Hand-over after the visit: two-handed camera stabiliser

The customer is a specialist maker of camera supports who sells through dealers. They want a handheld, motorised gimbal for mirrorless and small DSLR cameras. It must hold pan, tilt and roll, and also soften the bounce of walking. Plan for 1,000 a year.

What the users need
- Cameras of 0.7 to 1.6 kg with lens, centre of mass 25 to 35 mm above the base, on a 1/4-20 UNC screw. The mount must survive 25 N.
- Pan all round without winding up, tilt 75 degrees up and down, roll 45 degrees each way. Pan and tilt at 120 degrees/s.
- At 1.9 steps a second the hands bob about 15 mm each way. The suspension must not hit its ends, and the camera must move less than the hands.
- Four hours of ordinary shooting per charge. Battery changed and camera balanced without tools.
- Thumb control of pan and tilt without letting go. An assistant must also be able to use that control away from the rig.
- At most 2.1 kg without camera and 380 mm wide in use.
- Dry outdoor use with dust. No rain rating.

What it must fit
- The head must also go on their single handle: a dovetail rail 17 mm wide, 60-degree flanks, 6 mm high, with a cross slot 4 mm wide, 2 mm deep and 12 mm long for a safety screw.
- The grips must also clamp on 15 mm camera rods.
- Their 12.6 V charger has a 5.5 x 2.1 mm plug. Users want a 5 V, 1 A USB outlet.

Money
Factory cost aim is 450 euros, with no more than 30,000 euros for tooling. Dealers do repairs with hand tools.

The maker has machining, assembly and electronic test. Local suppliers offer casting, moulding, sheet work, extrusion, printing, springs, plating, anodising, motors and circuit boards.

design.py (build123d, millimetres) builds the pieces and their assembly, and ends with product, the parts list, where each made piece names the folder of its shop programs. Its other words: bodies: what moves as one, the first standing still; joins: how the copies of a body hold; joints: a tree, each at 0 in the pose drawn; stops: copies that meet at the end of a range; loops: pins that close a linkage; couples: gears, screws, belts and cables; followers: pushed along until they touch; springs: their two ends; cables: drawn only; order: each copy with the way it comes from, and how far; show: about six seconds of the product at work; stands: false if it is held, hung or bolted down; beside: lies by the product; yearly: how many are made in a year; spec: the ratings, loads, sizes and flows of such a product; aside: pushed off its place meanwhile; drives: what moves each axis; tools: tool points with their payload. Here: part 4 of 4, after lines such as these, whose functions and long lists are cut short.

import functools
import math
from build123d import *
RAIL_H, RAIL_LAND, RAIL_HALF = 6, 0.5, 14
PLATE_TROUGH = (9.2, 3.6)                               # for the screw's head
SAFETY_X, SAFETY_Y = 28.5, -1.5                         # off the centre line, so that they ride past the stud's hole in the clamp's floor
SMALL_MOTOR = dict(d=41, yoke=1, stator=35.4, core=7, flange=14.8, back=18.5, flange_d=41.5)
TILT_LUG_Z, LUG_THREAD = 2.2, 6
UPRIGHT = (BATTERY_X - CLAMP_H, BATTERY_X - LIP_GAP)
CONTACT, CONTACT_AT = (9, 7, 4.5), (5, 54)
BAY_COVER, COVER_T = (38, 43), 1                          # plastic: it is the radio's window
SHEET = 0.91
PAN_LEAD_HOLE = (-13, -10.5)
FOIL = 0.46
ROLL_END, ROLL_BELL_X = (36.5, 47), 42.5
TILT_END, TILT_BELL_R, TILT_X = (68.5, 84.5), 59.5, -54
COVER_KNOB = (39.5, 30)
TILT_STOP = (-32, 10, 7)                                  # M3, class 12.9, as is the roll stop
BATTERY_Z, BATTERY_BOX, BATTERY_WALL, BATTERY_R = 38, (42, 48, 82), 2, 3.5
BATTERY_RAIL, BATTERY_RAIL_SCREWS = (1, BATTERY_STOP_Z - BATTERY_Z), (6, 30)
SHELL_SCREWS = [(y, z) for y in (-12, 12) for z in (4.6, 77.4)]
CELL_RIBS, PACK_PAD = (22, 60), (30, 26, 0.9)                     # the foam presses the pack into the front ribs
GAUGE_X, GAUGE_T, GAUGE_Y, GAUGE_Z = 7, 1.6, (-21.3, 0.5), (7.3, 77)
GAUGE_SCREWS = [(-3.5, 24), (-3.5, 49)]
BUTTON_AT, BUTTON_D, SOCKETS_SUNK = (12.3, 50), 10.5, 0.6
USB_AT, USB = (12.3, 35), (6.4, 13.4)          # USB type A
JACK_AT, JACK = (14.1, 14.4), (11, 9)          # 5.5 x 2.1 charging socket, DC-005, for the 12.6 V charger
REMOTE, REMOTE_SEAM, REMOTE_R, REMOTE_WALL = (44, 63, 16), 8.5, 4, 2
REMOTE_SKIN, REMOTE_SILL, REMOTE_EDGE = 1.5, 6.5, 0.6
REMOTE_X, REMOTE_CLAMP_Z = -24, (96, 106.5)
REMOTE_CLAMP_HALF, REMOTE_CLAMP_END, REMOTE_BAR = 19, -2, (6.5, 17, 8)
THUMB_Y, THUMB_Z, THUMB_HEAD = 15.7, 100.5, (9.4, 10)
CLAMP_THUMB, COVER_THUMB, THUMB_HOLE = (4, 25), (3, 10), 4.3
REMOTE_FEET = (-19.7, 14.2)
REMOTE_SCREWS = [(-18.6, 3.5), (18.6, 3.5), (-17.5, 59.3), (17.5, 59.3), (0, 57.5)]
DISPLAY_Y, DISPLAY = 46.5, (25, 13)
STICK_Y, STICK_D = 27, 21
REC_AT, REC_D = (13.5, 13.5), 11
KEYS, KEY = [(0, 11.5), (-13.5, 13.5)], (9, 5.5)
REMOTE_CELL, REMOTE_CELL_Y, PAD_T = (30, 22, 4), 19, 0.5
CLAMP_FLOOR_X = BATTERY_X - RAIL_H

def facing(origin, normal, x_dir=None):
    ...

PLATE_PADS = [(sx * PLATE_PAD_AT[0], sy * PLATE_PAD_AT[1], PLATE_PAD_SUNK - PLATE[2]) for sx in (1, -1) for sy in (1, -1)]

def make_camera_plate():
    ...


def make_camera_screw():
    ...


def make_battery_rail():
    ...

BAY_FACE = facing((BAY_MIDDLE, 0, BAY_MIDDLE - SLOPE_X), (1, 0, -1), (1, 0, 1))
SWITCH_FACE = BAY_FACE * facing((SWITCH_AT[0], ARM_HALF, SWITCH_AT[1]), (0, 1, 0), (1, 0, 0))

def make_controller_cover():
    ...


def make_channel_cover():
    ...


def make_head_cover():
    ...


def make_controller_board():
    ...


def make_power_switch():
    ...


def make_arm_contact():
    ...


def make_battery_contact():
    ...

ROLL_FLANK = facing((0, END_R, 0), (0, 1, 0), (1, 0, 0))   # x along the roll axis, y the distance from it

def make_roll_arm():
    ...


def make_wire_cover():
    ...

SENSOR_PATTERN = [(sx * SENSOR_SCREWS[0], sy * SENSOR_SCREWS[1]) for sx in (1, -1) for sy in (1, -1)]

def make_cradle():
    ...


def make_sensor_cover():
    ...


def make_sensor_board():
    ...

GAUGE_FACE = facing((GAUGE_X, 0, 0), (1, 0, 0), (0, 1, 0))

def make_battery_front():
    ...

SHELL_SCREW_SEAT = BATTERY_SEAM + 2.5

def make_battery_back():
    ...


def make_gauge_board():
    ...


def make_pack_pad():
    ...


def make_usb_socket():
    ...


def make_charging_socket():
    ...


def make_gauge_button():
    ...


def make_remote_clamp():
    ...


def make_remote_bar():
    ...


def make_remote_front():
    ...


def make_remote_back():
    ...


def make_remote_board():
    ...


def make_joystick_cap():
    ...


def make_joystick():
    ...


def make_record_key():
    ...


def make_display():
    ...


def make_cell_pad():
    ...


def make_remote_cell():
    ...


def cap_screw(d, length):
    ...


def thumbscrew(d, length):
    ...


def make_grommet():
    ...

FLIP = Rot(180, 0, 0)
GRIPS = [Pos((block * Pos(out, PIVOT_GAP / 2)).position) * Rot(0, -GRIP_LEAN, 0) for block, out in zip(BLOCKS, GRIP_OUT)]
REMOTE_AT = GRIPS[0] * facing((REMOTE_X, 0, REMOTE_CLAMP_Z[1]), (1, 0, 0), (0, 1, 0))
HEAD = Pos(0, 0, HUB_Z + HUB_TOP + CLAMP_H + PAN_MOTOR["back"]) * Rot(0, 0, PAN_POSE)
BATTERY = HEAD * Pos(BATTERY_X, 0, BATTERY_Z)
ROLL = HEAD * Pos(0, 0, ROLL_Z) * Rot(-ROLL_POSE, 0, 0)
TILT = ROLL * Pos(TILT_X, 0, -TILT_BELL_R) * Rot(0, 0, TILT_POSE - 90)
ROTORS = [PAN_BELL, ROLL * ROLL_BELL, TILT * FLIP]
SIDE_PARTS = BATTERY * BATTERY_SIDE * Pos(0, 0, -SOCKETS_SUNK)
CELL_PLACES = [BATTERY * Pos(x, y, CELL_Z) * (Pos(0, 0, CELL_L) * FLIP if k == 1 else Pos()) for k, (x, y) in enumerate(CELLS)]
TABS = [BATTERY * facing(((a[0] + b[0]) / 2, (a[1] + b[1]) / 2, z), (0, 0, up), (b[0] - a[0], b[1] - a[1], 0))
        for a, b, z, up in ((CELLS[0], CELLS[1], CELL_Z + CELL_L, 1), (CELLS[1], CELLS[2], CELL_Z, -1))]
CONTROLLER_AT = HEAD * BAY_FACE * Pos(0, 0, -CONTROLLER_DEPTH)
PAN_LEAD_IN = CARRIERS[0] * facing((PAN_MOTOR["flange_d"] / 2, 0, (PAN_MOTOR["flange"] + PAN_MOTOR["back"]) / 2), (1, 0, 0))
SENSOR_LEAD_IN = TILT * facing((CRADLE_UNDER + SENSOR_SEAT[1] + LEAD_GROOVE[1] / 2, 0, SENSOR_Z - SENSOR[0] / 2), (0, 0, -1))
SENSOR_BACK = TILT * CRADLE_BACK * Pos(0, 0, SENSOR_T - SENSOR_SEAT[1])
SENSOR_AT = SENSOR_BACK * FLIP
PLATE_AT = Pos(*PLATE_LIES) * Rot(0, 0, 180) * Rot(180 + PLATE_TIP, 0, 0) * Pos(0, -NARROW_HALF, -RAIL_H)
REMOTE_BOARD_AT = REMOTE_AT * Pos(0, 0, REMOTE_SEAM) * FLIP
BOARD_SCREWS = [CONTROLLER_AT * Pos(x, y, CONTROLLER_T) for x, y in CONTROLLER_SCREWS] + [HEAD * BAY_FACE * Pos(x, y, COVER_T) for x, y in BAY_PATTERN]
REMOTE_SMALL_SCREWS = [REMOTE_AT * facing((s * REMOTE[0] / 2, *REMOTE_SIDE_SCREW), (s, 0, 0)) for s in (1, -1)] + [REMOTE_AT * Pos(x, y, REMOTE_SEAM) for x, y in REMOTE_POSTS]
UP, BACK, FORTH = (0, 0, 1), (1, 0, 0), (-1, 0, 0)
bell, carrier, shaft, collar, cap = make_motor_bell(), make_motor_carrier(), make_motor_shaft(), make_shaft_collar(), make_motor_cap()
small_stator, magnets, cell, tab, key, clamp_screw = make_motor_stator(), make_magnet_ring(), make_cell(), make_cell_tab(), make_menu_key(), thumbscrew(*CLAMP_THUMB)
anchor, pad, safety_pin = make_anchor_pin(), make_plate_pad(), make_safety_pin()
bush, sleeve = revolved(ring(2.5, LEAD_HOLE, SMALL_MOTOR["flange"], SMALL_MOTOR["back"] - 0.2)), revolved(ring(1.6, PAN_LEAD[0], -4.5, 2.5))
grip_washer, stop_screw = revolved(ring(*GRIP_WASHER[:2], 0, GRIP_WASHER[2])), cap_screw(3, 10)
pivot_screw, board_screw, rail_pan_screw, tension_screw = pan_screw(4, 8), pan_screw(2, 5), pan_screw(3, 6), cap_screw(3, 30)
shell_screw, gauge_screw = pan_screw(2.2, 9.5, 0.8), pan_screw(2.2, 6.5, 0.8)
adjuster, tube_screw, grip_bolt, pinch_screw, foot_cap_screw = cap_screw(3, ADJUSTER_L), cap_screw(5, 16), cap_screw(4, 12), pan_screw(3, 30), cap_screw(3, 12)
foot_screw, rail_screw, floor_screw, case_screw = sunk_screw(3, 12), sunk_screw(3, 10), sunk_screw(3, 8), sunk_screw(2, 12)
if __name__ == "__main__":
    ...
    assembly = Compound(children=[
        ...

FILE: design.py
        CONTROLLER_AT * make_controller_board(),  # Controller board-1
        *[place * board_screw for place in BOARD_SCREWS],  # Board screw
        HEAD * BAY_FACE * make_controller_cover(),  # Controller cover-1
        HEAD * BAY_FACE * Pos(*PAN_LEAD_HOLE) * make_grommet(),  # Grommet-1
        *[place * sleeve for place in (PAN_LEAD_IN, SENSOR_LEAD_IN)],  # Lead sleeve
        HEAD * SWITCH_FACE * make_power_switch(),  # Power switch-1
        HEAD * Location(Plane.YZ.offset(CLAMP_FLOOR_X - CONTACT[2])) * Pos(*CONTACT_AT) * make_arm_contact(),  # Arm contact-1
        HEAD * Location(Plane.YZ.offset(CLAMP_FLOOR_X - FOIL - 0.1)) * make_channel_cover(),  # Channel cover-1
        HEAD * Location(Plane.YZ.offset(UPRIGHT[1] - FOIL - 0.1)) * make_head_cover(),  # Head cover-1
        ROLL * make_roll_arm(),  # Roll arm-1
        *[ROLL * place * cap for place in (facing((ROLL_END[0], 0, 0), (-1, 0, 0)), facing((TILT_X, 0, -TILT_END[1]), (0, 0, -1)))],  # Motor cap
        ROLL * ROLL_FLANK * Pos(0, 0, -SHEET) * make_wire_cover(),  # Wire cover-1

        ROLL * ROLL_FLANK * Pos(*COVER_KNOB) * thumbscrew(*COVER_THUMB),  # Cover thumbscrew-1
        ROLL * Pos(*TILT_STOP[:2], TILT_STOP[2] - TILT_END[0] - 3) * stop_screw,  # Tilt stop-1
        ROTORS[2] * facing((0, SMALL_MOTOR["d"] / 2, TILT_LUG_Z), (0, 1, 0)) * cap_screw(2.5, 5),  # Tilt lug-1
        TILT * make_cradle(),  # Cradle-1
        SENSOR_AT * make_sensor_board(),  # Sensor board-1
        SENSOR_BACK * make_sensor_cover(),  # Sensor cover-1
        *[SENSOR_BACK * Pos(x, y, COVER_T) * board_screw for x, y in SENSOR_PATTERN],  # Cover screw
        PLATE_AT * make_camera_plate(),  # Camera plate-1
        *[PLATE_AT * Pos(*at) * pad for at in PLATE_PADS],  # Plate pad
        *[PLATE_AT * Pos(s * SAFETY_X, SAFETY_Y, RAIL_H) * safety_pin for s in (1, -1)],  # Safety pin
        PLATE_AT * Pos(0, 0, RAIL_H - PLATE_TROUGH[1]) * make_camera_screw(),  # Camera screw-1
        BATTERY * make_battery_front(),  # Battery front-1
        BATTERY * make_battery_back(),  # Battery back-1
        BATTERY * facing((0, 0, 0), (-1, 0, 0), (0, 0, 1)) * make_battery_rail(),  # Battery rail-1
        *[BATTERY * facing((BATTERY_WALL, 0, z), (1, 0, 0)) * rail_pan_screw for z in BATTERY_RAIL_SCREWS],  # Battery rail screw
        HEAD * Location(Plane.YZ.offset(CLAMP_FLOOR_X)) * Pos(*CONTACT_AT) * make_battery_contact(),  # Battery contact-1
        *[BATTERY * facing((SHELL_SCREW_SEAT, y, z), (1, 0, 0)) * shell_screw for y, z in SHELL_SCREWS],  # Shell screw
        BATTERY * GAUGE_FACE * make_gauge_board(),  # Gauge board-1
        *[BATTERY * GAUGE_FACE * Pos(y, z, GAUGE_T) * gauge_screw for y, z in GAUGE_SCREWS],  # Gauge screw
        SIDE_PARTS * Pos(*USB_AT) * make_usb_socket(),  # USB socket-1
        SIDE_PARTS * Pos(*JACK_AT) * make_charging_socket(),  # Charging socket-1
        SIDE_PARTS * Pos(*BUTTON_AT, 0.4) * make_gauge_button(),  # Gauge button-1
        *[place * cell for place in CELL_PLACES],  # Cell
        *[place * tab for place in TABS],  # Cell tab
        BATTERY * facing((BATTERY_BOX[0] - BATTERY_WALL, 0, sum(CELL_RIBS) / 2), FORTH, UP) * make_pack_pad(),  # Pack pad-1
        GRIPS[0] * make_remote_clamp(),  # Remote clamp-1
        GRIPS[0] * make_remote_bar(),  # Remote bar-1
        *[GRIPS[0] * facing((REMOTE_BAR[1], s * THUMB_Y, THUMB_Z), (1, 0, 0)) * clamp_screw for s in (1, -1)],  # Clamp thumbscrew
        *[GRIPS[0] * Pos(REMOTE_FEET[0], s * REMOTE_FEET[1], REMOTE_CLAMP_Z[0] + 3.5) * FLIP * foot_cap_screw for s in (1, -1)],  # Remote foot screw
        REMOTE_AT * make_remote_front(),  # Remote front-1
        REMOTE_AT * make_remote_back(),  # Remote back-1
        *[REMOTE_AT * Pos(x, y, REMOTE[2]) * case_screw for x, y in REMOTE_SCREWS],  # Case screw
        *[place * board_screw for place in REMOTE_SMALL_SCREWS],  # Remote screw
        REMOTE_BOARD_AT * make_remote_board(),  # Remote board-1
        REMOTE_AT * Pos(0, DISPLAY_Y, REMOTE_SKIN) * make_display(),  # Display-1
        REMOTE_AT * Pos(0, STICK_Y) * make_joystick(),  # Joystick-1
        REMOTE_AT * Pos(0, STICK_Y) * FLIP * make_joystick_cap(),  # Joystick cap-1
        REMOTE_AT * Pos(*REC_AT) * make_record_key(),  # Record key-1
        *[REMOTE_AT * Pos(x, y) * key for x, y in KEYS],  # Menu key
        REMOTE_AT * Pos(0, REMOTE_CELL_Y, REMOTE[2] - REMOTE_SKIN) * make_cell_pad(),  # Cell pad-1
        REMOTE_AT * Pos(0, REMOTE_CELL_Y, REMOTE[2] - REMOTE_SKIN - PAD_T) * make_remote_cell(),  # Remote cell-1
    ])
